People who have lost hand movement after a stroke need their fingers closed and opened many times a day, far more often than a therapist can be there. They need a rehabilitation robotic glove trainer for home and clinic: a table unit that drives a soft right glove and a soft left glove.

Strength and session time are set separately for each hand, and one hand may close while the other opens. Any finger can be rested while the others train. The gloves must open wide at the hand, because a stiff hand cannot be pushed in from the wrist. Without drive, the right glove rests open with relaxed fingertips, and the left rests closed round a 48 mm exercise ball.

| Item | Target or limit |
|---|---|
| Volume | 20,000 sets a year |
| Factory cost | €60 a set |
| Travel from the flat hand | fingers 50°, 70°, 40° from knuckle to tip; thumb 45°, 50° |
| Load | 0.1 kg at each fingertip (limp finger and light object), closing and opening |
| Stroke | 4 s at most each way |
| Life | 150,000 strokes |
| Supply | 12 V, 4 A adapter with 5.5 x 2.5 mm plug; rated power 33 W |
| Table unit | within 270 x 200 x 90 mm, supply and gloves plugged in |
| Mass | set 1.8 kg without adapter; each glove 200 g |
| Hand's distance from unit | up to 0.8 m |
| Hand | fingers up to 17 x 14 mm behind the last joint, thumb up to 22 mm |
| Power off or lost | both hands free to move |
| Accessory | two sensor gloves with 3.5 mm four-pole plugs |

---

**What a finger asks for**

The knuckle carries the longest lever. Its bend centres 88 mm behind the fingertip's pad, so 0.1 kg asks for 0.98 N x 0.088 m = 0.086 N m. The middle joint, 48 mm from the tip, needs 0.047 N m. The drive must do this both ways, as the hand may lie palm up or palm down.

A finger's back also lengthens as it closes. I lay the joints out for 60°, 80° and 45°, a little beyond the brief. Turning these 185° in all, with joints some 8 mm below the skin, it grows by 3.23 rad x 8 mm = 26 mm. Whatever lies on the back must allow that.

**Pushing and pulling without weight on the hand**

| Option | For | Against |
|---|---|---|
| Ten geared winches with cords | precise | a self-locking gear holds the finger when power fails; ten drives strain €60 |
| Inflated cloth bladders | cheap, light | they only push; opening needs springs that closing must fight |
| Bellows on the finger's back | pressure closes, vacuum opens, no seal slides | bulky; its torque falls as it stretches |

I take the bellows. Pumps and powered valves stay on the table, which serves the 200 g limit.

**A bellows above, a cloth hinge below**

The bellows is 17 mm across its crests and 9.8 mm at its necks. Its mean wall radius is 6.5 mm, so 130 kPa acts on 133 mm² and thrusts with 17 N. The axis stands 12 mm above the middle of the cloth: 0.2 N m when flat. The cloth carries the thrust as tension. It is chosen to give 10% at 17 N, so the bellows lengthens far more and the finger curls.

The folds resist as they stretch. I estimate 0.17 N m left at 18° for each 16 mm, and 0.11 N m in a middle joint at 80°. Vacuum of 75 kPa pulls with 10 N, or 0.12 N m.

A thrusting tube would bow off a bent finger, so a band ties it down every 16 mm. At 80° over two pitches, each band holds 17 N x 0.70 rad = 12 N. Two catches share it on 3.1 mm², about 4 MPa in ABS.

Each band snaps over a separate foot. The foot can then be machine-sewn while nothing stands over it.

**Two resting postures**

The left fingers' bellows are moulded with 18° of curl a pitch, as are the right fingertips. Thumbs take 9°, except the straight first section on the right. Moulding every section straight would need fewer moulds, but the left glove would not rest closed round the ball. The price is that opening the left hand must also flatten that curl.

**Getting a stiff hand in**

Back and palm panels are sewn together on the thumb's side only. The little finger's side stays open, and a wrist flap with hook tape closes it onto the palm. The panels are faced with loop cloth, so the hook tape holds wherever it lands.

**One air channel for each hand**

A single pump would tie one hand's strength and timing to the other's, so each hand has its own 12 W diaphragm pump. Two 3/2 valves choose between its pressure and its suction. A third valve opens the glove to the room whenever it has no current.

A powered valve for every finger would add ten valves, drivers and leads. The cost aim rules that out. Fingers share the hand's pressure, and a small quarter-turn valve on each tube rests a finger. A plain shut-off valve would trap pressure or vacuum in that finger, and hold it when power fails. So these are three-way valves: when shut, they let the finger's air out to the room through a 1.2 mm hole in the barrel's side, and the barrel stays 8.4 mm across. The ways in the plug are wide enough that a half-turned handle traps no air either. Each valve is tried shut once fitted, as one put on back to front would still hold its finger.

A closed hand, with its hose, holds about 90 ml. Filling it from room pressure to 130 kPa takes about 0.14 L of free air. At 11 L/min that is 0.8 s, or about 1.8 s if the flow falls evenly to nothing at the pump's stall pressure.

The relief valve opens at 140 kPa, below the pump's stall at 150.

**Keeping the unit low**

A pump is over 90 mm long along its motor. Standing up it would break the height limit, so both lie down, turned half round from each other. The valve stacks end at 62.4 mm with their screw heads, and the touch board's underside is at 63.4 mm. The case is 212 x 148 x 74 mm.

Air sockets stand on brackets of the base tray, so their tubes are fitted before the shell goes on. Leads to the shell are at least 210 mm long and lie in loops. The shell can then stand beside the base while they are plugged in. Switch, touch board and speaker each have a plug that fits no other header on the main board.

**Materials and processes at 20,000 sets**

| Pieces | Material | Process and what it asks |
|---|---|---|
| Shell, base tray | ABS | moulded, parted 19 mm up; sides lean 3°; slides for grilles, switch and plug holes |
| Box, bands, feet, caps, collars, manifolds | ABS | moulded; drafted bores, cored undersides |
| 28 bellows sections | soft PVC | blow-moulded; rounded folds, mouth reamed to 9 mm |
| Top panel | smoked PC | die-cut, no holes |
| Back and palm panels | faced neoprene | shaped over a last |
| Knuckle and tip strips, straps | faced neoprene | die-cut; one die serves both hands' knuckle strips |
| Joining tapes between the strips, thumb tapes | woven elastic | die-cut |
| Pockets, thumb sleeves | power knit | drawn over a last |
| Two boards | FR4 | etched and soldered |
| Pumps, solenoid valves, hand valves, hoses, connectors | bought | standard tube and plug sizes |

Each bellows tail is 8.94 mm across and is solvent-bonded in the next mouth, the last one in the tip cap. Over 4.5 mm of length, 17 N gives 0.13 MPa of shear, so no couplers are needed.

**Order of building, and service**

1. Screw the main board into the base. Plumb each air channel aside, lower it in, then fit sockets and tubes.
2. Plug in the shell's leads and close the case with four screws from below.
3. Sew the glove. Tack collars, feet and caps to the cloth while nothing stands over them.
4. Sew the manifold box's base to the cuff, lay in manifold and hose, and screw on the lid from behind.
5. Bond and leak-test each digit's bellows aside, bond it to collar and cap, and snap on the bands.

Case and manifold box reopen with screws. A leaking bellows cannot be unplugged, because its ends are bonded.

**Check against the brief**

| Target | Verdict |
|---|---|
| Volume | processes chosen for it; output to be proved |
| €60 | not costed, and the price of the ten three-way hand valves has still to be found out; served by hand valves, shared dies, common plugs and repeated feet and bands |
| Travel | laid out for 60°, 80°, 45° and thumb 50°, 60°; to be tested on hands |
| 0.1 kg, closing | estimated 0.11 N m against 0.047 in the middle joint at 80°, and 0.14 against 0.08 in the little finger's knuckle at 60°; to be tested |
| 0.1 kg, opening | right: 0.12 at the pump's full vacuum against 0.086 N m. Left knuckles: flattening the moulded curl takes about 0.03 (0.20 less 0.17), so I estimate that only 0.09 remains, too near 0.086 to count on; these sections need less curl, as softer folds would squirm sooner. Both to be tested |
| 4 s stroke | closing from room pressure about 1.8 s by air volume; opening slows as the vacuum nears the pump's limit of 75 kPa; both to be tested through the narrow finger tubes |
| 150,000 strokes | to be tested; the PVC folds are the doubt, and their fatigue at 13% strain, as at 80°, has to be worked out first |
| 12 V, 33 W | met on paper, at 31.3 W. Pumps and valves at full power take 2 x 12 + 4 x 1.6 + 2 x 1 = 32.4 W; up to 1 W of electronics makes 33.4, just over 33. So the controller holds the solenoid valves, once pulled in, at three quarters of their 8.4 W, which saves 2.1 W; the 33.4 W last only while they pull in. Whether they hold so under pressure is to be tested. The adapter's 4 A is met in running, at 2.8 A even then; the pumps' starting current is still to be got from their maker, and the controller must start them one after the other. The socket takes the 5.5 x 2.5 mm plug |
| Unit size | met over the hose and supply plugs: about 237 x 176 x 74 mm; hoses and lead need room to bend beyond that |
| Mass | set about 1.5 kg, glove about 165 g with hose, both estimated; to be weighed |
| 0.8 m | met: hoses are 1 m |
| Hand size | met, with only the knit's stretch to spare: pocket mouths 17 x 14 mm, thumb sleeve 22 mm inside |
| Wide opening | met: little finger's side opens along the palm panel's whole 66 mm |
| Resting postures | shapes moulded in; grip on the ball to be tested |
| Separate settings, resting a finger | met: separate keys and channels, ten hand valves |
| Free hands without power | met: without current the vent valves open both gloves to the room, and a finger that is shut off is open to the room at its own hand valve |
| Sensor gloves | met for plugs with grips slimmer than 8 mm, the width of the notches in front of the two four-pole 3.5 mm sockets; the buyer has to be asked for the grips' width, and thicker ones need wider notches that also cut into the shell's edge |

Two more weak spots remain. I estimate that the bellows squirm sideways from 145 kPa, only 5 above the relief setting. The relief valve's tolerance must be checked against that gap; if it is wider, both working and relief pressure must come down, as stiffer folds would make the left hand still harder to open. And the strip gives only about 11 mm of a closing finger's 26; pocket knit and back panel must supply the rest, which needs fitting trials.

design.py (build123d, millimetres) builds the pieces and their assembly, and ends with product, the parts list, where each made piece names the folder of its shop programs. Its other words: bodies: what moves as one, the first standing still; joins: how the copies of a body hold; joints: a tree, each at 0 in the pose drawn; cables: drawn only; order: each copy with the way it comes from, and how far; show: about six seconds of the product at work; stands: false if it is held, hung or bolted down; slings: cloth or cord fast to two bodies; bends: pressed aside as the other moves; yearly: how many are made in a year; spec: the ratings, loads, sizes and flows of such a product; drives: what moves each axis; tools: tool points with their payload. Part 1 of 3:

FILE: design.py
"""Two-hand pneumatic rehabilitation glove trainer: a table unit with two air channels, and a right and a left soft glove."""

import functools
import itertools
import math
from collections import defaultdict, namedtuple

from build123d import *


YEARLY = 20000
UP = (Align.CENTER, Align.CENTER, Align.MIN)
DOWN = (Align.CENTER, Align.CENTER, Align.MAX)
X, Y, Z = Vector(1, 0, 0), Vector(0, 1, 0), Vector(0, 0, 1)

# ---------------------------------------------------------------- sizes: finger actuators
# A finger's frame has z along the cloth toward the tip, and y toward the palm.
CLOTH = 2  # faced neoprene
LINING = 1  # power knit of the fingertip pockets, finger loops and thumb
PITCH = 16  # from band to band, along the cloth
STAND = 12  # bellows axis above the middle of the cloth
BAND, BAND_R = 5.6, 6.75  # length and radius of a band
FOLDS, CREST_R, NECK_R = 4, 8.5, 4.9  # folds between two bands, and their radii
BELLOWS_WALL, FOLD_R = 0.4, 0.6  # each crest and root is rounded, with that radius amid the wall
# A section's tail has its size from the mould, and is solvent-bonded in the reamed mouth of the next, under a band
MOUTH_R, BOND, TAIL_STEP, LEAD_IN = NECK_R - BELLOWS_WALL, 0.03, 0.5, 0.3
TAIL_R, MOUTH_AT = MOUTH_R - BOND, TAIL_STEP - BAND / 2
SPIGOT_BORE, SPIGOT_RIB = 6.6, 0.7  # the root collar's spigot has a tail's size
FOOT_W, FOOT_H = 18, 2  # a holder's foot is sewn on first; the bellows is laid on its posts, and the band snaps over both
POST_X, POST_H, POST_PLAY_X = 3.4, 8.5, 0.05  # inner face of a post, its height over the cloth, and its play in the band
CATCH, CATCH_UP, CATCH_PLAY = (0.6, 2.2, 2.8), 6, 0.1  # proud, high and wide; its catching face over the cloth
BAND_WINDOW, BAND_GAP = 3.6, 0.2  # height of the window that takes a catch, and the room under a band's legs
NOTCH, NOTCH_X = (2, 1.5), 2  # two bar tacks go over each foot from notch to notch, between its posts
EYE, EYE_IN, TONGUE_T = 2, 2.5, 1.6  # eyes for a 0.9 needle in the tongues of cap and collar, so far inside the rim over which the tack goes
CAP_R, CAP_BASE, CAP_WALL, CAP_EDGE = 7, 15, 1.6, 0.9
# The cap's sole runs back under the last folds, and passes 0.2 N m to the fingertip with 14 N in its rear tacks, as much under its toe, and 10 MPa at its root
CAP_HEEL, CAP_HEEL_W, CAP_HEEL_T, CAP_BLEND = -12, 14, 2, 0.7
CAP_EYES = [(way * (CAP_HEEL_W / 2 - EYE_IN), z) for way in (-1, 1) for z in (CAP_HEEL + EYE_IN, -BAND / 2 - EYE_IN)]
COLLAR_FROM, COLLAR_TO, COLLAR_WALL = -20.5, -5, 2  # the open frame of a root collar
COLLAR_W, COLLAR_ROOF = 14, 7  # its width, and its roof above the axis
COLLAR_HEEL, COLLAR_TOE = COLLAR_FROM - 2 * EYE_IN, COLLAR_TO + 2 * EYE_IN  # a tongue behind and one before it take two bar tacks each
COLLAR_EYES = [(way * (wide / 2 - EYE_IN), z) for way in (-1, 1) for wide, z in ((COLLAR_W, COLLAR_HEEL + EYE_IN), (FOOT_W, COLLAR_TOE - EYE_IN))]
# The cloth under a bellows carries its thrust, and gives 10% at 17 N: 11 on a long finger. A finger that stays stiff keeps 30 of its length in the pocket,
# and 10 more in the loop behind it. One that closes grows by 26 along its back, and draws the rest from the pocket's knit and the back panel.
STRIP_W, TAB = 19, 11  # cloth strip of a finger, and its tab beyond the tip cap
SEAM_BACK, SEAM_GAP = 4, 0.3  # knuckle strip and tip strip meet so far before the middle joint
LAP, LAP_W = 16, 17  # the middle strip lies under both, from so far before their seam to the pocket, and is box-stitched to each
STRIP_HEEL = -6  # a knuckle strip starts there at the latest, under the collar's front tacks
CLOTH_SINK = 0.3  # a seam presses the foam in
POCKET = [(0, 19, 16, 0), (12, 19, 15.5, 0), (24, 17.5, 14.5, 0), (36, 14, 14, 0)]  # place from the last section's root, width, depth and rise
LOOP_W, LOOP_D, LOOP_GAP = 10, 16, 3  # elastic loop under a finger's middle bone, and its gap to the pocket
TAPE_W, TAPE_END_W = 18, 12  # elastic tape under the thumb's first section, from the collar's heel onto the sleeve
CURL = 18  # degrees a pitch in a finger that is closed on the ball
THUMB_CURL = 9
# At 1.3 bar a section thrusts with 17 N, STAND from the cloth: 0.2 N m when flat. Its folds (1.1 N/mm each) leave the rated 0.17 at CURL, and in a PIP
# 0.14 at 60 degrees and 0.11 at 80, where they are 71% flat and strained by 13%. They squirm from 145 kPa. Vacuum of 75 kPa opens with 0.116.
BAR, RELIEF_BAR, TORQUE, STROKE = 1.3, 1.4, (0.17, 0.21), 3  # working and relief pressure; N m closing, rated and peak; seconds
SLEEVE = [(s, d, d, rise) for s, d, rise in ((0, 24, -0.8), (12, 23.8, -0.8), (24, 22.8, 0.1), (36, 20.8, -0.1), (45, 18.4, 0.1), (52, 15.6, 0.1))]  # the thumb's, as POCKET
SLEEVE_R, SLEEVE_RISE = SLEEVE[0][1] / 2, SLEEVE[0][3]
WELT = (1.2, 0.3)  # the seam along the thumb's sides and over its tip: wide and proud
CUFF_WRAP = 354  # the thumb cuff closes at a seam

# ---------------------------------------------------------------- sizes: tubes, valves and manifold
TUBE, LINE, PUMP_TUBE, SENSOR_TUBE = (5, 3), (6, 4), (9, 5), (5, 2)  # outside and inside
PUMP_BARB = (9, 6)  # the ports of pump and valves, over which the soft pump tube stretches
SENSOR_BARB = (5, 2.5)  # the soft sensor tube stretches over this barb and over the sensor's plain port
BARB_L, BARB_TIGHT, BARB_RIDGE, BARB_WALL = 6, 0.15, 0.15, 0.9
COCK_D, COCK_PLUG, COCK_UP, COCK_DOWN = 8.4, 5, 6.5, 4.3  # barrel of a hand valve about its tube's axis
COCK_SEAT, COCK_BARB = 5, 4.5
# Bore and side way of the plug, and the barrel's vent: shut, the digit is open to the room. From 42 to 51 degrees it is open to hose and room, so no air is trapped midway
COCK_BORE, COCK_SIDE, COCK_VENT = 2.8, 2.4, 1.2
HANDLE_L, HANDLE_W, HANDLE_T, HANDLE_HUB, HANDLE_GAP = 20, 3.8, 3.6, 9, 1.2
COCK_ROLLS = (22, 22, 22, 38)  # the finger valves lean toward the little finger, so that shut handles lie over each other, 1 apart at least
COCK_TO_ROOT = 36  # from a finger's valve to its root
THUMB_COCK_DROP, LOOP_DROP, CLIP_DROP = 16, 37, 29  # below the bend in the thumb's tube
TUBE_BEND = 9
CLIP_D, CLIP_L, CLIP_FLAG = 7.6, 6, (15, 1.4, 10)  # its flag bears the glove's label: reach from the tube's axis, thickness, height
GALLERY_D, GALLERY_BORE, GALLERY_L, GALLERY_UP = 7, 4, 50, 5
PLUG_IN, PLUG_CAP, PLUG_PLAY = 2, 1.2, 0.12
GALLERY_PLAY, HOSE_GRIP = 0.3, 0.3  # room over the manifold; the box pinches the hose against a pull
OUTLETS = (-21, -7, 7, 21)
BOX_PLAN = (65, 37, 2, 2, 6)  # width, height, bow of the long and of the short sides, corner radius
BOX_BASE, BOX_LID, BOX_WALL, BOX_TAPER = 11, 5.5, 1.7, 1.5
BOX_X, BOX_Y, BOX_Z = 13, -17, 5  # middle of its back, on the glove
BOX_SCREW, BOX_SEAT = (27, -8), 2.2  # below the cuff's edge, where a driver reaches them
BOX_TACKS, TACK_EYE, TACK_EYES = [(x, y) for x in (-19, 0, 19) for y in (-1, 13)], 1.6, 3.6  # pairs of eyes in its floor: on each hand four lie over the cloth
PLATE_T, PLATE_BEVEL, LABEL = 1.8, 1.2, (50, 28, 0.3)

# ---------------------------------------------------------------- sizes: the glove
# A glove's frame is the right one's: origin amid the cuff, x to the little finger, y to the palm, z to the tips.
TUBE_Y = BOX_Y - BOX_BASE
FAN_Z = 23  # where the four finger tubes fan out
Digit = namedtuple("Digit", "name start spread lean reach collar_roll roll pitches curl joints")
FINGER_JOINTS = (("MCP", 60), ("PIP", 80), ("DIP", 45))  # with their swing from the flat hand
OPEN, CLOSED = (0, 0, CURL), (CURL, CURL, CURL)
DIGITS = [  # curl: right hand, left hand
    Digit("index", (BOX_X + OUTLETS[0], TUBE_Y, FAN_Z), -13, 1, 51.5, -5, 1, (3, 2, 2), (OPEN, CLOSED), FINGER_JOINTS),
    Digit("middle", (BOX_X + OUTLETS[1], TUBE_Y, FAN_Z), -3, 0, 53, 6, 7, (3, 2, 2), (OPEN, CLOSED), FINGER_JOINTS),
    Digit("ring", (BOX_X + OUTLETS[2], TUBE_Y, FAN_Z), 2.5, 3, 50.5, 8, 10, (3, 2, 2), (OPEN, CLOSED), FINGER_JOINTS),
    Digit("little", (BOX_X + OUTLETS[3], TUBE_Y, FAN_Z), 8.5, 17, 50.5, 23, 16, (2, 2, 2), (OPEN, CLOSED), FINGER_JOINTS),
    Digit("thumb", (-36.5, -11.5, 23), -39, 29, 25, -46, -46, (3, 3), ((0, THUMB_CURL), (THUMB_CURL, THUMB_CURL)), (("MCP", 50), ("IP", 60))),
]
FINGERS, THUMB = DIGITS[:4], DIGITS[4]
HANDS = ("right", "left")
WORN = {"right": Pos(-264, 30, 242.5) * Rot(0, 0, 2), "left": Pos(122.5, 30, 247) * Rot(-8, -4, -2)}
THUMB_DRAWN = {"right": 0, "left": 21}  # the closed thumb draws its root toward the palm: degrees that its tube swings about the manifold
WEB_TOP, WEB_FALL = 3, 5  # the webs between the fingers end so far before the first section does, and run out over that length
KNUCKLE_EDGES = {  # edges of each knuckle strip, at its root and at the web; one die cuts both hands' strips
    "index": ((-9, 10.5), (-10.5, 14.5)), "middle": ((-10, 9), (-14, 11.2)), "ring": ((-9, 9), (-11.2, 12)), "little": ((-9, 9), (-12, 10.5)),
}
LAST = {  # sections of the hand inside the cloth: back (2), little finger's side (3), palm (1), ball of the thumb (4), back (2)
    -6: [(4, -14.2), (16, -12.5), (23, -6), (25, 4), (18, 14), (2, 19.5), (-11, 18), (-18, 14), (-22, 7), (-22, -1), (-18, -9), (-9, -14)],
    14: [(4, -15.2), (17, -13), (25, -6), (27.5, 4), (21, 16.5), (3, 22.5), (-13, 21), (-20, 16), (-23.5, 8), (-23, -1), (-18.5, -9), (-9, -14)],
    31: [(4, -15.2), (18, -13.2), (27, -6.5), (31, 4), (23, 19), (3, 25), (-18, 24), (-28, 20), (-33, 12), (-30.5, 0), (-22, -8.5), (-11, -14.3)],
    46: [(4, -15.7), (19, -14.5), (31, -8.8), (34.5, 4), (25.5, 21), (3, 27.3), (-26, 29), (-39, 29), (-46, 22), (-42, 7.5), (-27, -7.5), (-13.5, -15.3)],
    61: [(4, -14), (19, -11.5), (32, -3.3), (40, 5), (27.5, 23), (3, 29.5), (-35, 35), (-51, 38.5), (-59, 31), (-50, 16), (-30, -7), (-16, -13.7)],
    76: [(4, -12), (19, -11.5), (32.5, -0.5), (40.5, 7), (29, 25), (3, 31.5), (-42, 42), (-61, 48), (-69, 39), (-56, 24), (-32, -6), (-16, -13)],
}
THENAR = {  # the ball of the closed thumb, and the first point of the back
    -6: [(-11, 18), (-17, 14), (-19.5, 7), (-19, -1), (-16.5, -9)],
    14: [(-13, 21), (-19, 17), (-20.5, 10), (-19.5, 1), (-17, -9)],
    31: [(-14, 24.5), (-21, 22.5), (-25, 18), (-21.5, 8), (-17.5, -6)],
    46: [(-18, 28.5), (-30, 33.5), (-37.5, 30), (-32.5, 17), (-24.5, -4)],
    61: [(-26, 36.5), (-40, 46), (-49, 40.5), (-39.5, 26), (-29.5, -4)],
    76: [(-29, 46), (-46, 59), (-55, 51), (-42, 34), (-31.5, -3)],
}
SEAM_Y, KNUCKLE_FROM = 6, 67  # the seam on the thumb's side and the slit on the little finger's, and the orange cloth's edge behind the knuckles
BACK_TOP = 74  # the back panel runs on under the knuckle strips, and the collars' tacks pass through both
PALM_FROM, PALM_HIGH, PALM_SLANT, SLIT = 2, 66, 7, 0.4
WRAP_AT, WRAP_LEAN, WRAP_R, WRAP_TURN = (3, -2), (0.14, 0.15), 25.3, 105  # the straps round the heel of the hand, onto the back panel
WRIST_STRAP = [(-42, 3), (47, 4), (47, 10), (34, 10), (-4, 51), (-42, 35)]
WRIST_STRAP_R, BINDING = 14, (4, 1, -20)  # binding round its hooked end: width, thickness, and the slant of its ends in 100
PALM_STRAP = [(-16, 57), (-12, 52), (34, 6), (51, 6), (51, 31), (0, 72), (-8, 72)]
PALM_TAB = [(-28, 72), (-12, 52), (0, 72)]  # it is lap-joined to the palm strap's end
WEB_AT = {"right": (-33.5, -10, 34), "left": (-32, -9, 34)}
WEB_FACING, WEB_LEAN, WEB_W = 22, (-11, 1.5), 16
WEB_RUNS = [(51, 0), (18, 126), (41, 0)]
WEB_SHIFT = 3  # it slants toward the palm's middle
PATCH, PATCH_UP = (20, 8, 1), 16
WRIST_HOOKS, WRIST_HOOKS_AT = (26, 20, 1), (-24, 18)  # hook tape under the wrist strap's end
WEB_HOOKS, WEB_HOOKS_AT = (26, 12, 2), (19, 0.5)  # and under the web strap's
BALL_AT, BALL_R, BALL_WALL, SPIKE, SPIKES = (-3, 21, 91), 19, 2, (2.1, 0.6, 5), 110

# ---------------------------------------------------------------- sizes: the table unit
CASE_PLAN = (212, 148, 4, 2, 19)  # at the seam, as BOX_PLAN
BASE_Z, SEAM_Z, TOP_Z = 2.5, 19, 74
WALL, TAPER, DRAFT = 2.5, 3, 0.7
BASE_R, TOP_R = 15, 2.5
LIP_T, LIP_H, LIP_PLAY = 1.1, 2.2, 0.25
PANEL_T, PANEL_INSET, PANEL_PLAY = 2, 7.5, 0.4
GRILLE_X, GRILLE_Z, GRILLE_RINGS, GRILLE_SLOT, GRILLE_BAR, GRILLE_CUT = 45, 29, (2.4, 5.6, 8.9, 12.2), 1.3, 1.6, 7
TOWERS, TOWER_Z = [(x, y) for x in (-67, 67) for y in (-56, 56)], 55
TOWER_D, TOWER_BORE, TOWER_SEAT, TOWER_PILOT = 9.8, 6.2, 2.2, 1
SCREW_HOLE, BOSS_D, PILOT, BOSS_DEEP = 3.3, 6.4, 2.3, 8  # for 2.9 thread-forming screws
FEET, FOOT_D, FOOT_T, FOOT_SINK = [(x, y) for x in (-72, 72) for y in (-38, 38)], 10, 3, 0.5
FLOOR_Z, DECK_Z = BASE_Z + WALL, TOP_Z - PANEL_T - WALL
SOCKET_X, SOCKET_Z = 98.7, 55  # the air sockets stand on brackets of the base, just inside the shell
SOCKET_D, SOCKET_L, SOCKET_FLANGE = 10, 8, (13, 2)  # M10 x 1 bulkhead
SOCKET_FLAT, SOCKET_PLAY = 4.2, 0.2  # a flat keeps it from turning with the plug
BRACKET, BRACKET_TOP, BRACKET_RIB, BRACKET_RIB_TOP = (2.2, 22), 62, (7.4, 1.4), 45
COUPLING_THREAD, COUPLING_IN, PLUG_THREAD = 7, 5, 4.5
COUPLING_COLLAR, COUPLING_GRIP, COUPLING_PLAY = (13, 5.5), (9, 6), 0.6
O_RING, O_GROOVE = (8, 1), (1.4, 0.8)  # it is kept in a groove in the plug's shoulder, and squeezed by a fifth
SWITCH_AT, SWITCH_PANEL = (-35, 45), 1.2
SPEAKER_Z, SPEAKER_RIB = 36, 1.4
BOARD_T = 1.6
DC_MOUTH_Y, DC_GRIP, DC_GRIP_L, DC_TAIL = -69, (10, 8), 22, (5, 9)
DC_LEAD, DC_LEAD_D = [(3, -110, 14), (3, -122, 5), (2, -150, 1.6)], 3
MAIN, MAIN_Z = (48, 136), SEAM_Z - 6.5  # main board and its top, which sets the DC socket on the seam
MAIN_SCREWS = [(-18.5, -56), (18.5, -56), (-18.5, 56), (18.5, 56), (0, 0)]
JACK_X, JACK_SLOT = 7.5, 8  # mirror glove sockets
TOUCH, TOUCH_Z = (164, 92), 65  # touch board, under the shell's deck, and its top
TOUCH_SCREWS = [*[(x, y) for x in (-78, 78) for y in (-42, 42)], (0, 14)]
KEYS = [(side * x, y) for side in (-1, 1) for x, y in ((30, 28), (47, 28), (64, 28), (9, 0), (24, 0), (54, 0), (69, 0))]
KEY_D, KEY_FREE, KEY_WINDOW = 10, 10, 12
LAMP_KEYS, LAMP_UP, LAMP_WINDOW = [*KEYS, (-12, 28), (12, 28)], 8, (7, 3)  # a lamp beyond each key, and one for each hand
FIELDS = [(side * x, -19) for side in (-1, 1) for x in (16.5, 61.5)]  # two digits for each pair of setting keys: strength and minutes of each hand
FIELD_WINDOW = (22, 16)
# Pumps and valves share one plug and one pin-out. Switch, touch board and speaker each have a plug that fits no other header
Connector = namedtuple("Connector", "name series poles pitch ends wide high mated pin hole")  # ends: its length beyond the outer pins; mated: its height with the plug
XH2, PH2 = Connector("Two-pin", "XH", 2, 2.5, 4.9, 5.75, 7, 9.5, 0.64, 1), Connector("Speaker", "PH", 2, 2, 3.9, 4.5, 6, 8, 0.5, 0.75)  # JST
XH3, XH4 = XH2._replace(name="Three-pin", poles=3), XH2._replace(name="Four-pin", poles=4)
HEADER_FLOOR, HEADER_OFFSET = 2, -0.5  # its body lies to one side of the pins
# One air channel, for the left hand
CHANNEL = {"left": Location(), "right": Rot(0, 0, 180)}
PUMP_AT = (94, -46, 15)
PUMP_LUGS, LUG_T, LUG_HOLE = [(-12.7, -4.5), (-48.7, -4.5), (-48.7, 47), (-5.9, 47)], 2.5, 4
PUMP_W, PUMP_CRANK, PUMP_HEAD = 40, (-7, 29), (-46, -72)
PUMP_MOTOR, PUMP_MOTOR_D, PUMP_MOTOR_END, PUMP_TAGS = -26.2, 37.5, 88, 12
PUMP_PORT, PUMP_PORT_L, PORT_RISE = -67.4, 12, 12.5
MOUNT_D, MOUNT_H, MOUNT_HEAD = 8, 8, (5.6, 2.3)  # pull-through rubber mount, with a head behind lug and pad
PAD_Z, PAD_D, PAD_SEAT = PUMP_AT[2] - MOUNT_H, 11, 2
VALVE_X, VALVE_Y, VALVE_PITCH = PUMP_AT[0] + PUMP_PORT, 30.5, 10
VALVE_BODY, VALVE_COIL, VALVE_HOLES, VALVE_TAGS = (32, 16), (17, 17), [(5, 4), (12.5, 12)], (6, 12)
PORT_Z = [PUMP_AT[2] + PUMP_W / 2 + way * PORT_RISE / 2 for way in (-1, 1)]
VALVE_Z = PORT_Z[0] - PORT_RISE / 2
STACK_Z = [*PORT_Z, PORT_Z[1] + PORT_RISE]
VALVES, VALVE_TOP = ("suction valve", "pressure valve", "vent valve"), STACK_Z[-1] + PORT_RISE / 2
RISER_X, RISER_Y, RISER_FROM, RISER_TO = VALVE_X - VALVE_PITCH, 14, 25, 61
SENSOR_Z, RELIEF_Z, OUTLET_Z = 37, 49, 57
RISER_PEG, POST_D, POST_PLAY, POST_HOLE = (4.2, 5), 7.6, 0.25, 9  # the distributor stands in a post of the base, which passes through the main board
SENSOR_AT, SENSOR_W, SENSOR_H, SENSOR_NOZZLE, SENSOR_PORT = (11, -4), 7, 3, 8.3, 3
SILENCER, RELIEF = (9, 14), (9, 14)
LINK_L = VALVE_Y - RISER_Y - GALLERY_D / 2
HEADERS = {"pump": (3, 45), "pressure valve": (3, 36), "suction valve": (3, 27), "vent valve": (3, 18)}
SWITCH_HEADER, SPEAKER_HEADER, PANEL_HEADER, TOUCH_HEADER = (-12, 46.5), (12, -45), (-6.6, 13), (0, -8)
WIRE, SUPPLY_WIRE = 1.2, 1.6  # AWG 26 and 22
OUTLET_WAY = [(40, 12, 58.5), (56, 7, 59), (70, 2, 58)]  # over the pump's motor
SENSOR_WAY = [(14.5, -3.3, 32.7)]
# Leads to the shell are 210 long or more and lie in loops, so that they are plugged in while it stands on any side beside the base
SWITCH_LOOP = [((-48, 60, 23), -X), ((-58, 64, 42), Z), ((-41, 66, 63), X), ((-22, 66, 46), -Z), ((-15.5, 66, 25), X), ((-9, 66, 44), Z), ((-0.5, 66, 62), X), ((8, 64, 48), -Z), ((-7, 58, 35), -X - Y - Z)]
SPEAKER_LOOP = [((49, -57, 27), X + Y), ((58, -54, 42), Z), ((44, -59, 64), -X), ((31, -61, 46), -Z), ((22, -63, 24), -X), ((13, -63, 44), Z), ((4, -63, 64), -X), ((-5, -62, 48), -Z), ((7, -55, 34), X + Y - Z)]
PANEL_LOOP = [((1, -17, 46), -Y), ((6, -40, 51), -Y), ((7, -49, 43), -Z), ((7, -39, 34), Y), ((5, -16, 36), Y), ((0, 4, 47), Y + Z), ((-5, 22, 55), Y), ((-7, 44, 55), Y), ((-7, 53, 47), -Z), ((-7, 44, 39), -Y), ((-7, 24, 35), -Y)]
# Each hose is 1000 long, so that the hand may rest in the lap; its slack lies behind the unit
RIGHT_HOSE = [(-233, 16, 197), (-242, 67, 170), (-261, 182, 140), (-287, 332, 106), (-304, 405, 68), (-309, 403, 33), (-260, 303, 6), (-219, 169, 28), (-185, 47, 49), (-138, 4, 53)]
LEFT_HOSE = [(169, 68, 200), (183, 118, 179), (207, 233, 152), (236, 374, 119), (254, 444, 88), (263, 445, 57), (217, 361, 19), (184, 195, 45), (152, 70, 57), (139, 16, 60)]

# ---------------------------------------------------------------- sizes: catalogue parts
DC_PIN, DC_BARREL, DC_MOUTH, DC_DEEP = 2.45, 5.5, 6.4, 9.5  # barrel socket 5.5 x 2.5
DC_WIDE, DC_HIGH, DC_BLOCK, DC_LEN, DC_FRONT, DC_AXIS = 9, 11, 3.5, 14.5, 13.7, SEAM_Z - MAIN_Z
DC_SLEEVE, DC_SIDE, DC_TAB, DC_SLOT = 6, (4.7, -3), (2.4, 0.4, 3.5), (3, 1)
JACK_BODY, JACK_NOSE, JACK_BORE, JACK_AXIS = (6.1, 12.1, 5), (5, 2), 3.6, 2.5  # 3.5 mm socket PJ-320A
JACK_TAGS, JACK_TAG, JACK_HOLE = [(2.3, 3.2), (2.3, 6.2), (2.3, 10.2), (-2.3, 11.3)], (0.3, 1.2, 2.5), 1.6  # two rings, tip, sleeve
JACK_PEGS, JACK_PEG_HOLE = [(0, 1.6), (0, 8.6)], 1.2
SPEAKER_D, SPEAKER_H, SPEAKER_RIM, SPEAKER_GASKET, SPEAKER_TRAY, SPEAKER_FLOOR, SPEAKER_CUP = 28, 5, 2, 0.6, 2.6, 22, 13.5
SWITCH_RIM, SWITCH_CUT, SWITCH_DEPTH, SWITCH_TILT, SWITCH_TAB, SWITCH_TABS = (21, 15, 2), (19.2, 13), 12.5, 10, (0.8, 4.8, 7.5), (0, 7)  # rocker switch KCD1
NUT_AF, NUT_T = 14, 3
SCREW_HEADS = {2.2: (4.2, 1.8), 2.9: (5.5, 2.4)}  # pan heads: across, high


# ---------------------------------------------------------------- frames
def track(runs, s):
    """The frame s along a line of runs (length, degrees turned toward +y), which is straight before and after them."""
    at = Location()
    for long, turn in runs:
        step = min(max(s, 0), long)
        radius = long / math.radians(turn) if turn else 0
        at *= Pos(0, radius, 0) * Rot(-turn * step / long, 0, 0) * Pos(0, -radius, 0) if turn else Pos(0, 0, step)
        s -= step
    return Location(Plane(at * Pos(0, 0, s)))


THUMB_OUTLET = Vector(BOX_X + OUTLETS[0], TUBE_Y, BOX_Z + GALLERY_UP - GALLERY_D / 2)


def thumb_of(hand):
    return THUMB._replace(start=tuple(THUMB_OUTLET + (Vector(THUMB.start) - THUMB_OUTLET).rotate(Axis.Z, -THUMB_DRAWN[hand])))


def runs_of(hand, digit):
    return [(n * PITCH, n * curl) for n, curl in zip(digit.pitches, digit.curl[HANDS.index(hand)])]


def runs_between(runs, start, end, layer=0):
    """What lies of these runs between two places, for a layer of cloth so far toward the palm."""
    ends = itertools.accumulate(long for long, _ in runs)
    parts = [(min(end, s) - max(start, s - long), turn / long) for (long, turn), s in zip(runs, ends) if start < s and s - long < end]
    alike = [(sum(long for long, _ in group), rate) for rate, group in itertools.groupby(parts, lambda part: part[1])]
    return [(long - layer * math.radians(long * rate), long * rate) for long, rate in alike]


def tube_axis(digit):
    return Pos(digit.start) * Rot(0, digit.spread, 0) * Rot(-digit.lean, 0, 0)


def rooted(digit, roll):
    return tube_axis(digit) * Pos(0, 0, digit.reach) * Rot(0, 0, roll) * Pos(0, STAND, 0)


def on_digit(hand, digit, s=0):
    """The frame on a digit's cloth, s from its root."""
    return rooted(digit, digit.roll) * track(runs_of(hand, digit), s)


def spot(hand, point):
    """Where a point of the right glove's frame lies on that hand."""
    x, y, z = point
    return (WORN[hand] * Pos(x, y if hand == "right" else -y, z)).position


def worn(hand, frame):
    """The place of a piece on that hand. The left glove is the right one's mirror image, so its pieces are those mirrored in their own x."""
    plane = Plane(frame)
    origin, x, z = (spot(hand, plane.origin + step) for step in (Vector(), plane.x_dir, plane.z_dir))
    return Location(Plane(origin, x - origin if hand == "right" else origin - x, z - origin))


def handed(hand, shape):
    return shape if hand == "right" else shape.mirror(Plane.YZ)


def bend_frame(before, corner, after):
    """A frame at the corner of a tube, with z along its first leg and the bend in y and z."""
    first, second = Vector(corner) - Vector(before), Vector(after) - Vector(corner)
    return Location(Plane(corner, first.cross(second), first))


# ---------------------------------------------------------------- shared outlines
def cushion(plan, inset=0):
    """A rectangle with bowed sides and round corners."""
    wide, deep, bow_long, bow_short, corner = plan
    long_r, short_r = wide**2 / (8 * bow_long), deep**2 / (8 * bow_short)
    with BuildSketch() as outline:
        Rectangle(2 * wide, 2 * deep)
        for way in (-1, 1):
            with Locations((0, way * (deep / 2 - long_r))):
                add(Face(Wire.make_circle(long_r - inset)).rotate(Axis.Z, -way * 90), mode=Mode.INTERSECT)
            with Locations((way * (wide / 2 - short_r), 0)):
                add(Face(Wire.make_circle(short_r - inset)).rotate(Axis.Z, 90 + way * 90), mode=Mode.INTERSECT)
        fillet(outline.vertices(), corner - inset)
    return outline.sketch


def tapered(outline, z, high, angle, edge=0):
    """An outline raised from z (lowered, if high is negative) with its sides leaning in, and its far edge rounded."""
    with BuildPart() as block:
        with BuildSketch(Plane.XY.offset(z)):
            add(outline)
        extrude(amount=high)
        draft(block.faces().filter_by(Plane.XY, reverse=True), Plane.XY.offset(z), angle if high > 0 else -angle)
        if edge:
            fillet(block.faces().sort_by(Axis.Z)[-1 if high > 0 else 0].edges(), edge)
    return block.part


def peg(d, high, angle=DRAFT):
    """A drafted pin that is d across at its tip, on z = 0, and grows toward z = high."""
    root = d / 2 + abs(high) * math.tan(math.radians(angle))
    with BuildPart() as pin:
        Cone(*((d / 2, root) if high > 0 else (root, d / 2)), abs(high), align=UP if high > 0 else DOWN)
    return pin.part


def turned(*profile):
    """A solid of revolution about z from points (r, z)."""
    with BuildPart() as solid:
        with BuildSketch(Plane.XZ):
            Polygon(*profile, align=None)
        revolve(axis=Axis.Z)
    return solid.part


def barb(tube, start, long=BARB_L):
    """A hose tail for that tube, from the origin along z; the tube stops at start."""
    r, tip = tube[1] / 2 + BARB_TIGHT, start + long
    return turned((0, 0), (r, 0), (r, tip - 2.5), (r + BARB_RIDGE, tip - 2.5), (r - 0.1, tip), (0, tip))


def barb_bore(tube):
    return tube[1] + 2 * BARB_TIGHT - 2 * BARB_WALL


def hose(size, path, **how):
    with BuildPart() as length:
        with BuildSketch(Plane(path @ 0, z_dir=path % 0)):
            Circle(size[0] / 2)
            Circle(size[1] / 2, mode=Mode.SUBTRACT)
        sweep(path=path, **how)
    return length.part


def bent_tube(size, radius, *corners):
    with BuildLine() as path:
        FilletPolyline(*corners, radius=radius)
    return hose(size, path.wire())


def cut_tube(size, long):
    with BuildPart() as length:
        Cylinder(size[0] / 2, long, align=UP)
        Hole(size[1] / 2)
    return length.part


# ---------------------------------------------------------------- finger actuators
def on_bellows(pitches, curl, s):
    """The frame on a bellows section's axis over the place s of the cloth; the section's origin lies on the cloth at its middle."""
    runs = [(pitches * PITCH, pitches * curl)]
    return track(runs, pitches * PITCH / 2).inverse() * track(runs, s) * Pos(0, -STAND, 0)


def fold_arcs(inset):
    """The roots and crests between two bands, inset from the outside: each with its share of the way, and its arc in x and z."""
    half, out = (PITCH - BAND) / FOLDS / 2, BELLOWS_WALL / 2 - inset
    root, crest = NECK_R - BELLOWS_WALL / 2 + FOLD_R, CREST_R - BELLOWS_WALL / 2 - FOLD_R
    sweep = 90 - math.degrees(math.atan2(half, crest - root) - math.asin(2 * FOLD_R / math.hypot(half, crest - root)))
    for k in range(2 * FOLDS + 1):
        middle, r, start, end = (crest, FOLD_R + out, -sweep, sweep) if k % 2 else (root, FOLD_R - out, 180 + sweep * (k > 0), 180 - sweep * (k < 2 * FOLDS))
        yield k / (2 * FOLDS), Edge.make_three_point_arc(*[X * middle + (X * r).rotate(Axis.Y, -turn) for turn in (start, (start + end) / 2, end)])


def folds(pitches, curl, inset=0):
    """A section as a solid, inset from its outside. The plain necks under the bands stay straight, and the folds take the bend."""
    turn, edge = math.radians(curl), BAND / 2
    long = PITCH + turn * (STAND - edge / math.tan(turn / 2)) if curl else PITCH - BAND
    mouth, tail = [(NECK_R, MOUTH_AT)], [(TAIL_R, MOUTH_AT), (TAIL_R, edge - 2 * LEAD_IN), (TAIL_R - LEAD_IN, edge)]
    faces, rings = [], []
    for k, neck in enumerate([mouth, *[[]] * (pitches - 1), tail]):
        station = on_bellows(pitches, curl, k * PITCH)
        rings += [station * Pos(0, 0, z) * Edge.make_circle(r - inset) for r, z in neck]
        if k == 0:
            faces.append(Face(Wire(rings[0])))
        for share, arc in fold_arcs(inset) if k < pitches else ():
            place = station * Pos(0, 0, edge) * track([(long, curl)], share * long)
            low, high = (place * Pos(0, 0, end.Z) * Edge.make_circle(end.X) for end in (arc @ 0, arc @ 1))
            faces += [*map(Face.make_surface_from_curves, rings, [*rings[1:], low]), place * Face.revolve(arc, 360, Axis.Z)]
            rings = [high]
    return Solid(Shell([*faces, *map(Face.make_surface_from_curves, rings, rings[1:]), Face(Wire(rings[-1]))]))


def bellows(pitches, curl):
    """The air spring of one finger joint, blown from a soft tube, with a mouth toward the wrist and a tail toward the tip."""
    with BuildPart() as section:
        add(folds(pitches, curl))
        add(folds(pitches, curl, BELLOWS_WALL), mode=Mode.SUBTRACT)
    return section.part


BELLOWS = {(3, 0): "Long bellows", (2, 0): "Short bellows", (3, CURL): "Curled long bellows", (2, CURL): "Curled short bellows", (3, THUMB_CURL): "Thumb bellows"}


def make_long_bellows():
    return bellows(3, 0)


def make_short_bellows():
    return bellows(2, 0)


def make_curled_long_bellows():
    return bellows(3, CURL)


def make_curled_short_bellows():
    return bellows(2, CURL)


def make_thumb_bellows():
    return bellows(3, THUMB_CURL)


SOLE = -CLOTH / 2  # the face of the cloth on which feet, caps and collars stand


def make_holder_foot():
    """A sole with two posts, which cradle the bellows and catch the band."""
    (proud, high, wide), outer = CATCH, NECK_R - POST_PLAY_X
    with BuildPart() as foot:
        with BuildSketch():
            with Locations((0, SOLE)):
                RectangleRounded(FOOT_W, FOOT_H, 0.5, align=(Align.CENTER, Align.MAX))
                with Locations(*[(way * (POST_X + outer) / 2, 0) for way in (-1, 1)]):
                    Rectangle(outer - POST_X, POST_H, align=(Align.CENTER, Align.MAX))
            with Locations((0, -STAND)):
                Circle(NECK_R, mode=Mode.SUBTRACT)
        extrude(amount=BAND / 2, both=True)
        with BuildSketch():
            Polygon((outer, SOLE - CATCH_UP), (outer, SOLE - CATCH_UP - high), (outer + proud, SOLE - CATCH_UP - 0.5), (outer + proud, SOLE - CATCH_UP), align=None)
            mirror(about=Plane.YZ)
        extrude(amount=wide / 2, both=True)
        with BuildSketch(Plane.XZ):
            with GridLocations(2 * NOTCH_X, BAND, 2, 2):
                RectangleRounded(NOTCH[0], 2 * NOTCH[1], 0.5)
        extrude(amount=FOOT_H - SOLE, mode=Mode.SUBTRACT)
    return foot.part


def band_window():
    """The window in a band's leg toward +x."""
    with BuildPart() as window:
        with BuildSketch(Plane.YZ.offset(POST_X + 1)):
            with Locations((SOLE - CATCH_UP + CATCH_PLAY, 0)):
                Rectangle(BAND_WINDOW, CATCH[2] + 2 * CATCH_PLAY, align=(Align.MAX, Align.CENTER))
        extrude(amount=FOOT_W)
    return window.part


def make_holder():
    """The band that ties a neck of the bellows to its foot."""
    end = SOLE - FOOT_H - BAND_GAP
    with BuildPart() as holder:
        with BuildSketch():
            with Locations((0, -STAND)):
                for r, mode in ((BAND_R, Mode.ADD), (NECK_R, Mode.SUBTRACT)):
                    Circle(r, mode=mode)
                    Rectangle(2 * r, STAND + end, align=(Align.CENTER, Align.MIN), mode=mode)
        extrude(amount=BAND / 2, both=True)
        chamfer(holder.edges().filter_by(Axis.Z).group_by(Axis.Y)[-1].sort_by(Axis.X)[1:3], CATCH[0])
        add([band_window(), band_window().mirror(Plane.YZ)], mode=Mode.SUBTRACT)
    return holder.part


def eyes(places, thick):
    """The needle's ways through a tongue, each at x and z."""
    with BuildPart() as ways:
        with BuildSketch(Plane.XZ.offset(thick - SOLE)):
            with Locations(*places):
                Circle(EYE / 2)
        extrude(amount=-3 * thick)
    return ways.part


def under_cap(lift=0):
    """What lies below a cap's sole, whose heel follows the curve of a fingertip; with lift, below a face that much higher."""
    r = PITCH / math.radians(CURL) - SOLE + lift
    with BuildPart() as room:
        with BuildSketch(Plane.YZ):
            with Locations((SOLE - lift, 0)):
                Circle(r, align=(Align.MIN, Align.CENTER))
                Rectangle(2 * r, r, align=(Align.MIN, Align.MIN))
        extrude(amount=r, both=True)
    return room.part


def cap_hollow():
    """The cap is cored out from below, under its socket."""
    with BuildPart() as hollow:
        with BuildSketch(Plane.XZ.offset(STAND - MOUTH_R - CAP_WALL)):
            with Locations((0, CAP_WALL / 2)):
                RectangleRounded(2 * (CAP_R - CAP_WALL), BAND - CAP_WALL, 0.5)
        extrude(amount=-STAND, taper=-DRAFT)
    return hollow.part


def cap_socket():
    wide, edge = MOUTH_R + TAIL_STEP, BAND / 2
    return turned((0, -BAND), (wide, -BAND), (wide, -edge), (MOUTH_R + 2 * BOND, MOUTH_AT), (MOUTH_R, edge), (0, edge)).moved(Pos(0, -STAND, 0))


def make_tip_cap():
    """Shuts the last tail, which is bonded in its socket once the sole is sewn down."""
    with BuildPart() as cap:
        with BuildSketch():
            with Locations((0, -STAND)):
                Circle(CAP_R)
            Polygon((-CAP_R, -STAND), (CAP_R, -STAND), (CAP_BASE / 2, 0), (-CAP_BASE / 2, 0), align=None)
        extrude(amount=BAND, both=True)
        with BuildSketch(Plane.XZ):
            with Locations((0, CAP_WALL / 2)):
                Rectangle(2 * CAP_BASE, BAND + CAP_WALL)
        extrude(amount=2 * STAND, taper=DRAFT, mode=Mode.INTERSECT)
        chamfer(cap.faces().sort_by(Axis.Z)[-1].edges().sort_by(Axis.Y)[:-1], CAP_EDGE)
        with BuildSketch(Plane.XZ.offset(CAP_HEEL_T - SOLE)):
            RectangleRounded(CAP_HEEL_W, -CAP_HEEL, 1, align=(Align.CENTER, Align.MAX))
        add(extrude(amount=-3 * CAP_HEEL_T, mode=Mode.PRIVATE) & under_cap(CAP_HEEL_T))
        with BuildSketch(Plane.YZ):  # a blend at the heel's root
            with Locations((SOLE - CAP_HEEL_T, -BAND / 2)):
                RegularPolygon(CAP_BLEND, 4)
        extrude(amount=CAP_HEEL_W / 2, both=True)
        add([under_cap(), cap_hollow(), cap_socket(), eyes(CAP_EYES, CAP_HEEL_T)], mode=Mode.SUBTRACT)
    return cap.part


def collar_airway():
    """The funnel from the bellows' mouth into the nipple."""
    r = barb_bore(TUBE) / 2
    tip = COLLAR_TO - COLLAR_WALL - BARB_L - 1
    return turned((0, tip), (r - 0.1, tip), (r, COLLAR_TO + 0.5), (SPIGOT_BORE / 2 - 0.1, MOUTH_AT + 0.5), (SPIGOT_BORE / 2, BAND / 2), (0, BAND / 2))


def make_root_collar():
    """An open frame that guards the nipple, with the funnel and the spigot that take the first bellows, and two tongues to sew it by."""
    long, high = COLLAR_TO - COLLAR_FROM, STAND + COLLAR_ROOF + SOLE
    middle, edge = (COLLAR_FROM + COLLAR_TO) / 2, BAND / 2
    with BuildPart() as collar:
        with BuildSketch(Plane.YZ):
            with Locations((SOLE - high / 2, middle)):
                Rectangle(high, long)
            with Locations((SOLE - high / 2 + 0.7, middle)):
                RectangleRounded(high - 2 * COLLAR_WALL - 1.4, long - 2 * COLLAR_WALL, 0.8, mode=Mode.SUBTRACT)
            with Locations((SOLE, COLLAR_HEEL)):
                Rectangle(TONGUE_T, COLLAR_FROM - COLLAR_HEEL, align=(Align.MAX, Align.MIN))
        extrude(amount=COLLAR_W / 2, taper=DRAFT, both=True)
        with BuildSketch(Plane.XY.offset(COLLAR_HEEL)):  # arched roof
            with Locations((0, -STAND - COLLAR_ROOF)):
                Circle(COLLAR_W, align=(Align.CENTER, Align.MIN))
        extrude(amount=COLLAR_TO - COLLAR_HEEL, mode=Mode.INTERSECT)
        with BuildSketch(Plane.YZ):
            with Locations((SOLE, COLLAR_TOE)):
                Rectangle(TONGUE_T, COLLAR_TOE - COLLAR_TO + COLLAR_WALL / 2, align=(Align.MAX, Align.MAX))
        extrude(amount=FOOT_W / 2, taper=DRAFT, both=True)
        with Locations((0, -STAND, 0)):
            funnel = (0, COLLAR_TO - 0.5), (3, COLLAR_TO - 0.5), (3, COLLAR_TO + 0.3), (NECK_R, MOUTH_AT - SPIGOT_RIB), (NECK_R, MOUTH_AT)
            add(turned(*funnel, (TAIL_R, MOUTH_AT), (TAIL_R, edge - LEAD_IN), (TAIL_R - LEAD_IN, edge), (0, edge)))
        with Locations(Pos(0, -STAND, COLLAR_TO) * Rot(180, 0, 0)):
            add(barb(TUBE, COLLAR_WALL, BARB_L + 1))
        with Locations((0, -STAND, 0)):
            add(collar_airway(), mode=Mode.SUBTRACT)
        with Locations((0, -STAND, COLLAR_FROM)):
            Cylinder(TUBE[0] / 2 + 0.3, 2 * COLLAR_WALL + 1, mode=Mode.SUBTRACT)
        add(eyes(COLLAR_EYES, TONGUE_T), mode=Mode.SUBTRACT)
    return collar.part


# ---------------------------------------------------------------- cloth that is cut flat
# A pattern is a flat outline, with x along the cloth's line and y across it, and the runs that it is laid over.
Pattern = namedtuple("Pattern", "outline runs thick", defaults=(CLOTH,))


def stretches(pattern):
    """From, to and turn of each flat or rolled stretch of a pattern."""
    box = pattern.outline.bounding_box()
    marks, s = [(box.min.X, 0, 0)], 0
    for long, turn in pattern.runs:
        marks.append((s, s + long, turn))
        s += long
    return [(max(a, box.min.X), min(b, box.max.X), turn) for a, b, turn in (*marks, (s, box.max.X, 0)) if min(b, box.max.X) - max(a, box.min.X) > 0.01]


def draped(pattern):
    parts = []
    for start, end, turn in stretches(pattern):  # a rolled stretch is lofted from corner to corner
        marks = sorted({start, end, *(round(v.X, 4) for v in pattern.outline.vertices() if turn and start + 0.05 < v.X < end - 0.05)})
        parts += [(a, b, turn * (b - a) / (end - start)) for a, b in zip(marks, marks[1:])]
    with BuildPart() as cloth:
        for start, end, turn in parts:
            if not turn:
                with BuildSketch(Plane(track(pattern.runs, start) * Pos(0, 0, -start) * Location(Plane.ZX))):
                    add(pattern.outline)
                    with Locations(((start + end) / 2, 0)):
                        Rectangle(end - start, 400, mode=Mode.INTERSECT)
                extrude(amount=pattern.thick / 2, both=True)
                continue
            steps = max(round(abs(turn) / 12), 4)
            for s in (start + (end - start) * k / steps for k in range(steps + 1)):
                inside = min(max(s, start + 1e-4), end - 1e-4)
                ends = [point.Y for edge in pattern.outline.edges() for point in edge.find_intersection_points(Edge.make_line((inside, -200), (inside, 200)))]
                with BuildSketch(Plane(track(pattern.runs, s))):
                    with Locations(((min(ends) + max(ends)) / 2, 0)):
                        Rectangle(max(ends) - min(ends), pattern.thick)
            loft()
    return cloth.part


def pattern_of(hand, corners, runs, rounded=()):
    """A pattern from its corners on the right hand; rounded: (number of the corner, radius)."""
    corners = [(u, v if hand == "right" else -v) for u, v in corners]
    with BuildSketch() as outline:
        Polygon(*corners[:: 1 if hand == "right" else -1], align=None)
        for k, radius in rounded:
            fillet(outline.vertices().sort_by_distance(corners[k])[0], radius)
    return Pattern(outline.sketch, runs)


def seam_of(digit):
    """Where a finger's knuckle strip ends, between two feet, or the thumb's tape, under the first foot on the sleeve."""
    return (digit.pitches[0] + 1) * PITCH + (-SEAM_BACK if digit in FINGERS else BAND / 2)


def knuckle_pattern(hand, digit):
    """From the root collar, on the back panel, over the knuckle and the first bone."""
    root, end, half = Plane(on_digit(hand, digit)), seam_of(digit), STRIP_W / 2
    (a, b), (c, d) = KNUCKLE_EDGES[digit.name]
    heel = [(min((KNUCKLE_FROM - root.origin.Z - v * root.x_dir.Z) / root.z_dir.Z, STRIP_HEEL), v) for v in (b, a)]
    web = digit.pitches[0] * PITCH - WEB_TOP
    corners = [*heel, (web, c), (web + WEB_FALL, -half), (end, -half), (end, half), (web + WEB_FALL, half), (web, d)]
    return pattern_of(hand, corners, runs_between(runs_of(hand, digit), 0, end))


def middle_pattern(hand):
    """The lap under the joint between knuckle strip and tip strip."""
    seam = seam_of(FINGERS[0])
    runs = runs_between(runs_of(hand, FINGERS[0]), seam - LAP, seam + SEAM_BACK + PITCH, (CLOTH + LINING) / 2 - CLOTH_SINK)
    return band_pattern(0, LAP + SEAM_BACK + PITCH, LAP_W, runs)


def tip_pattern(hand):
    """From before the middle joint to the tab, alike on all fingers."""
    runs, half = runs_between(runs_of(hand, FINGERS[0]), seam_of(FINGERS[0]) + SEAM_GAP, math.inf), STRIP_W / 2
    long = sum(step for step, _ in runs) + TAB
    return pattern_of("right", [(0, -half), (long, -half), (long, half), (0, half)], runs, [(1, half - 1), (2, half - 1)])


def palm_frame():
    return Pos(0, 0, PALM_FROM) * Rot(0, -PALM_SLANT, 0)

def cuff_frame(hand):
    """The thumb cuff starts at its seam under the thumb, with x along the thumb."""
    low, high = (Plane(on_digit(hand, thumb_of(hand), s)) for s in (2 * PITCH, 3 * PITCH))
    way = (high.origin - low.origin).normalized()
    inward = way.cross(high.x_dir)
    middle = high.origin + inward * (SLEEVE_R - CLOTH / 2 - SLEEVE_RISE)
    return Location(Plane(middle, way, way.cross(-inward))) * Rot((CUFF_WRAP - 360) / 2, 0, 0) * Pos(0, LINING / 2 - SLEEVE_R, 0)


def cuff_pattern(hand):
    """A ring between the palm panel's edge and the thumb sleeve."""
    runs = [(math.radians(CUFF_WRAP) * (SLEEVE_R - LINING / 2), CUFF_WRAP)]
    edges = Plane(palm_frame() * Pos(0, 0, PALM_HIGH + 0.4)), Plane(on_digit(hand, thumb_of(hand), 3 * PITCH))
    places = [runs[0][0] * k / 24 for k in range(25)]
    lines = [Plane(cuff_frame(hand) * track(runs, u)) for u in places]
    way = 1 if hand == "right" else -1
    with BuildSketch() as outline:
        with BuildLine():
            low, high = (Spline(*[(u, way * (edge.origin - line.origin).dot(edge.z_dir) / line.x_dir.dot(edge.z_dir)) for u, line in zip(places, lines)]) for edge in edges)
            Line(low @ 0, high @ 0)
            Line(low @ 1, high @ 1)
        make_face()
    return Pattern(outline.sketch, runs, LINING)


def band_pattern(start, end, wide, runs):
    return pattern_of("right", [(start, -wide / 2), (end, -wide / 2), (end, wide / 2), (start, wide / 2)], runs)._replace(thick=LINING)


def tape_pattern(hand):
    """It lies under collar and feet, on the outer half of the cloth's line, and narrows where it laps onto the sleeve."""
    end, half, tip = seam_of(THUMB), TAPE_W / 2, TAPE_END_W / 2
    corners = [(COLLAR_HEEL, -half), (end - PITCH, -half), (end, -tip), (end, tip), (end - PITCH, half), (COLLAR_HEEL, half)]
    return pattern_of("right", corners, runs_between(runs_of(hand, THUMB), 0, end, (LINING - CLOTH) / 2))._replace(thick=LINING)


def loop_pattern():
    """From one edge of a finger's strip, round the finger, to the other."""
    r, leg = (STRIP_W - LINING) / 2, LOOP_D - STRIP_W / 2
    return band_pattern(-leg, math.pi * r + leg, LOOP_W, [(math.pi * r, 180)])


def wrap_frame(layer):
    """Where a strap's line leaves the flat of the palm to go round the heel of the hand."""
    up = Vector(*WRAP_LEAN, 1).normalized()
    return Location(Plane((*WRAP_AT, 0), up, Vector(1, 0, -WRAP_LEAN[0]))) * Pos(0, -WRAP_R - layer * CLOTH, 0)


def wrap_runs(layer):
    return [(math.radians(WRAP_TURN) * (WRAP_R + layer * CLOTH), WRAP_TURN)]


def wrist_pattern(hand):
    return pattern_of(hand, WRIST_STRAP, wrap_runs(0), [(0, WRIST_STRAP_R), (5, WRIST_STRAP_R)])


def binding_pattern():
    wide, thick, slant = BINDING
    with BuildSketch() as outline:
        add(wrist_pattern("right").outline)
        offset(amount=-wide, mode=Mode.SUBTRACT)
        Polygon((-100, 0), (0, 0), (slant, 100), (-100, 100), align=None, mode=Mode.INTERSECT)
    return Pattern(outline.sketch, [], thick)


def palm_strap_pattern(hand):
    return pattern_of(hand, PALM_STRAP, wrap_runs(1))


def tab_pattern():
    return pattern_of("right", PALM_TAB, [], [(0, 1)])._replace(thick=LINING)


def web_frame(hand):
    return Pos(WEB_AT[hand]) * Rot(0, 0, -WEB_FACING) * Rot(0, WEB_LEAN[0], 0) * Rot(-WEB_LEAN[1], 0, 0)


def web_pattern(hand):
    """Up the back of the hand, over the web of the thumb and down into the palm."""
    half, over, end = WEB_W / 2, WEB_RUNS[0][0] + WEB_RUNS[1][0], sum(long for long, _ in WEB_RUNS)
    corners = [(0, -half), (over, -half), (end, WEB_SHIFT - half), (end, WEB_SHIFT + half), (over, half), (0, half)]
    return pattern_of(hand, corners, WEB_RUNS, [(0, half - 0.5), (5, half - 0.5)])


def patch_pattern():
    long, wide, thick = PATCH
    corners = [(-long / 2, -wide / 2), (long / 2, -wide / 2), (long / 2, wide / 2), (-long / 2, wide / 2)]
    return pattern_of("right", corners, [], [(k, 1.5) for k in range(4)])._replace(thick=thick)


def make_right_index_knuckle_strip():
    return draped(knuckle_pattern("right", FINGERS[0]))


def make_right_middle_knuckle_strip():
    return draped(knuckle_pattern("right", FINGERS[1]))


def make_right_ring_knuckle_strip():
    return draped(knuckle_pattern("right", FINGERS[2]))


def make_right_little_knuckle_strip():
    return draped(knuckle_pattern("right", FINGERS[3]))


def make_left_index_knuckle_strip():
    return draped(knuckle_pattern("left", FINGERS[0]))


def make_left_middle_knuckle_strip():
    return draped(knuckle_pattern("left", FINGERS[1]))


def make_left_ring_knuckle_strip():
    return draped(knuckle_pattern("left", FINGERS[2]))


def make_left_little_knuckle_strip():
    return draped(knuckle_pattern("left", FINGERS[3]))


def make_middle_strip():
    return draped(middle_pattern("right"))


def make_curled_middle_strip():
    return draped(middle_pattern("left"))


def make_tip_strip():
    return draped(tip_pattern("right"))


def make_curled_tip_strip():
    return draped(tip_pattern("left"))


def make_finger_loop():
    return draped(loop_pattern())


def make_right_thumb_tape():
    return draped(tape_pattern("right"))


def make_left_thumb_tape():
    return draped(tape_pattern("left"))


def hook_tape(long, wide, thick):
    with BuildPart() as tape:
        Box(wide, thick, long)
    return tape.part


def make_wrist_hook_tape():
    return hook_tape(*WRIST_HOOKS)


def make_web_hook_tape():
    return hook_tape(*WEB_HOOKS)


def make_strap_patch():
    return draped(patch_pattern())


def make_strap_binding():
    return draped(binding_pattern())


def make_right_thumb_cuff():
    return draped(cuff_pattern("right"))


def make_left_thumb_cuff():
    return draped(cuff_pattern("left"))


def make_right_wrist_strap():
    return draped(wrist_pattern("right"))


def make_left_wrist_strap():
    return draped(wrist_pattern("left"))


def make_right_palm_strap():
    return draped(palm_strap_pattern("right"))


def make_left_palm_strap():
    return draped(palm_strap_pattern("left"))


def make_palm_tab():
    return draped(tab_pattern())


def make_right_web_strap():
    return draped(web_pattern("right"))


def make_left_web_strap():
    return draped(web_pattern("left"))


# ---------------------------------------------------------------- cloth that is shaped over a last
def last(hand, way):
    """The hand inside a panel, in the panel's frame: palm (1) or back (-1). Each section starts on the other side."""
    first = 0 if way > 0 else 5
    with BuildPart() as form:
        for z, points in LAST.items():
            points = [*points[:6], *THENAR[z], points[-1]] if THUMB_DRAWN[hand] else points
            with BuildSketch(Plane.XY.offset(z)):
                with BuildLine():
                    add(Edge.make_spline([*points[first:], *points[:first]], periodic=True, parameters=list(range(len(points) + 1))))
                make_face()
        loft()
    return handed(hand, palm_frame().inverse() * form.part if way > 0 else form.part)


def panel(hand, way, high):
    """What lies of the glove's skin on one side of the seam and the slit."""
    with BuildPart() as cloth:
        thicken(last(hand, way).faces().sort_by(SortBy.AREA)[-1], amount=CLOTH)
        with Locations((0, SEAM_Y + way * 50, 0)):
            Box(200, 100, high, align=UP, mode=Mode.INTERSECT)
        with Locations((50 if hand == "right" else -50, SEAM_Y, 0)):
            Box(100, SLIT, high, align=UP, mode=Mode.SUBTRACT)
    return cloth.part


def make_right_back_panel():
    return panel("right", -1, BACK_TOP)


def make_left_back_panel():
    return panel("left", -1, BACK_TOP)


def make_right_palm_panel():
    return panel("right", 1, PALM_HIGH)


def make_left_palm_panel():
    return panel("left", 1, PALM_HIGH)


def rings_of(rows, runs, top, inset):
    """The frame and the radii of each section of a digit's end, inset from the outside of its knit, whose back lies at y = top."""
    return [(track(runs, s) * Pos(0, top - rise + deep / 2, 0), wide / 2 - inset, deep / 2 - inset) for s, wide, deep, rise in rows]


def thimble(rings, behind):
    with BuildPart() as end:
        for frame, *radii in rings:
            with BuildSketch(Plane(frame)):
                Ellipse(*radii)
        loft()
        with Locations(rings[-1][0]):
            Sphere(rings[-1][1], arc_size1=0, align=None)
        if behind:
            extrude(end.faces().sort_by(Axis.Z)[0], behind)
    return end.part


def thumb_rings(inset):
    return rings_of(SLEEVE, [(3 * PITCH, 3 * THUMB_CURL)], SOLE, inset)


def thumb_last(inset, behind=0):
    """The thumb from its last joint's root to its tip."""
    return thimble(thumb_rings(inset), behind)


def fingertip_last(inset, behind=0):
    """A finger from its middle bone to its tip, under the strip."""
    return thimble(rings_of(POCKET, [(2 * PITCH, 2 * CURL)], CLOTH / 2 - CLOTH_SINK, inset), behind)


def make_thumb_sleeve():
    """It carries the thrust of the thumb's second section."""
    frames = [frame for frame, *_ in thumb_rings(0)]
    with BuildPart() as sleeve:
        for frame in (*frames, frames[-1] * Pos(0, 0, SLEEVE_R)):
            with BuildSketch(Plane(frame)):
                Rectangle(4 * SLEEVE_R, WELT[0])
        loft(ruled=True)
        add(thumb_last(-WELT[1]), mode=Mode.INTERSECT)
        add(thumb_last(0))
        add(thumb_last(LINING), mode=Mode.SUBTRACT)
    return sleeve.part


def make_fingertip_pocket():
    """It reaches back over the last joint, so that the growing strip cannot carry it off a stiff finger."""
    with BuildPart() as pocket:
        add(fingertip_last(0))
        add(fingertip_last(LINING), mode=Mode.SUBTRACT)
    return pocket.part


# ---------------------------------------------------------------- valves, tubes and the manifold box
def make_hand_valve_body():
    """Air runs along z, toward the digit; the spindle stands along -y, and the vent opens toward x."""
    with BuildPart() as body:
        with BuildSketch(Plane.XZ.offset(-COCK_DOWN)):
            Circle(COCK_D / 2)
        extrude(amount=COCK_DOWN + COCK_UP)
        Cylinder(TUBE[0] / 2, 2 * COCK_SEAT)
        with Locations(Rot(0, 0, 0), Rot(180, 0, 0)):
            add(barb(TUBE, COCK_SEAT, COCK_BARB))
        Hole(barb_bore(TUBE) / 2)
        Cylinder(COCK_PLUG / 2, 40, rotation=(90, 0, 0), mode=Mode.SUBTRACT)
        with Locations(Rot(0, 90, 0)):
            Cylinder(COCK_VENT / 2, COCK_D, align=UP, mode=Mode.SUBTRACT)
        with BuildSketch(Plane.XZ.offset(COCK_UP)):  # the quarter turn of the spindle's peg
            with Locations((-0.7, -0.7)):
                Rectangle(COCK_D, COCK_D, align=(Align.MIN, Align.MIN))
        extrude(amount=-HANDLE_GAP, mode=Mode.SUBTRACT)
    return body.part


def make_hand_valve_spindle():
    with BuildPart() as spindle:
        with BuildSketch(Plane.XZ.offset(COCK_UP + HANDLE_GAP)):
            SlotOverall(HANDLE_L, HANDLE_W, rotation=90)
            Circle(HANDLE_HUB / 2)
        extrude(amount=HANDLE_T)
        fillet(spindle.faces().sort_by(Axis.Y)[0].edges(), 0.7)
        with Locations(Rot(90, 0, 0)):
            top, r = COCK_UP + HANDLE_GAP, COCK_PLUG / 2
            add(turned((0, -COCK_DOWN - 1), (r - 0.5, -COCK_DOWN - 1), (r + 0.4, -COCK_DOWN), (r, -COCK_DOWN), (r, COCK_UP), (COCK_D / 2 - 0.6, COCK_UP), (COCK_D / 2 - 0.6, top), (0, top)))
        with Locations(Pos(0, -COCK_UP - HANDLE_GAP - HANDLE_T, 0) * Rot(90, 0, 0)):
            Cylinder(2, 1, mode=Mode.SUBTRACT)
        with BuildSketch(Plane.XZ.offset(COCK_UP)):
            Rectangle(1.4, COCK_D / 2 - 0.7, align=(Align.CENTER, Align.MIN))
        extrude(amount=0.2 - HANDLE_GAP)
        Cylinder(COCK_BORE / 2, COCK_D, mode=Mode.SUBTRACT)
        with Locations(Rot(0, -90, 0)):  # it faces the digit when the valve is shut
            Cylinder(COCK_SIDE / 2, COCK_D, align=UP, mode=Mode.SUBTRACT)
    return spindle.part


def feed_corners(digit):
    """From the manifold's barb to a finger's valve."""
    x, y, _ = digit.start
    return (x, y, BOX_Z + GALLERY_UP + GALLERY_D / 2), digit.start, (tube_axis(digit) * Pos(0, 0, digit.reach - COCK_TO_ROOT - COCK_SEAT)).position


def thumb_riser_corners(thumb=THUMB):
    x, y, z = thumb.start
    return (x, y, z - THUMB_COCK_DROP + COCK_SEAT), thumb.start, (tube_axis(thumb) * Pos(0, 0, thumb.reach + COLLAR_TO - COLLAR_WALL - 0.2)).position


def thumb_loop_corners(thumb=THUMB):
    (x, y, z), outlet = thumb.start, THUMB_OUTLET
    low = z - LOOP_DROP - (Vector(x, y, outlet.Z) - outlet).length / 2
    return outlet, (outlet.X, outlet.Y, low), (x, y, low), (x, y, z - THUMB_COCK_DROP - COCK_SEAT)


def glove_tube(corners, radius=TUBE_BEND):
    back = bend_frame(*corners[:3]).inverse()
    return bent_tube(TUBE, radius, *[(back * Pos(corner)).position for corner in corners])
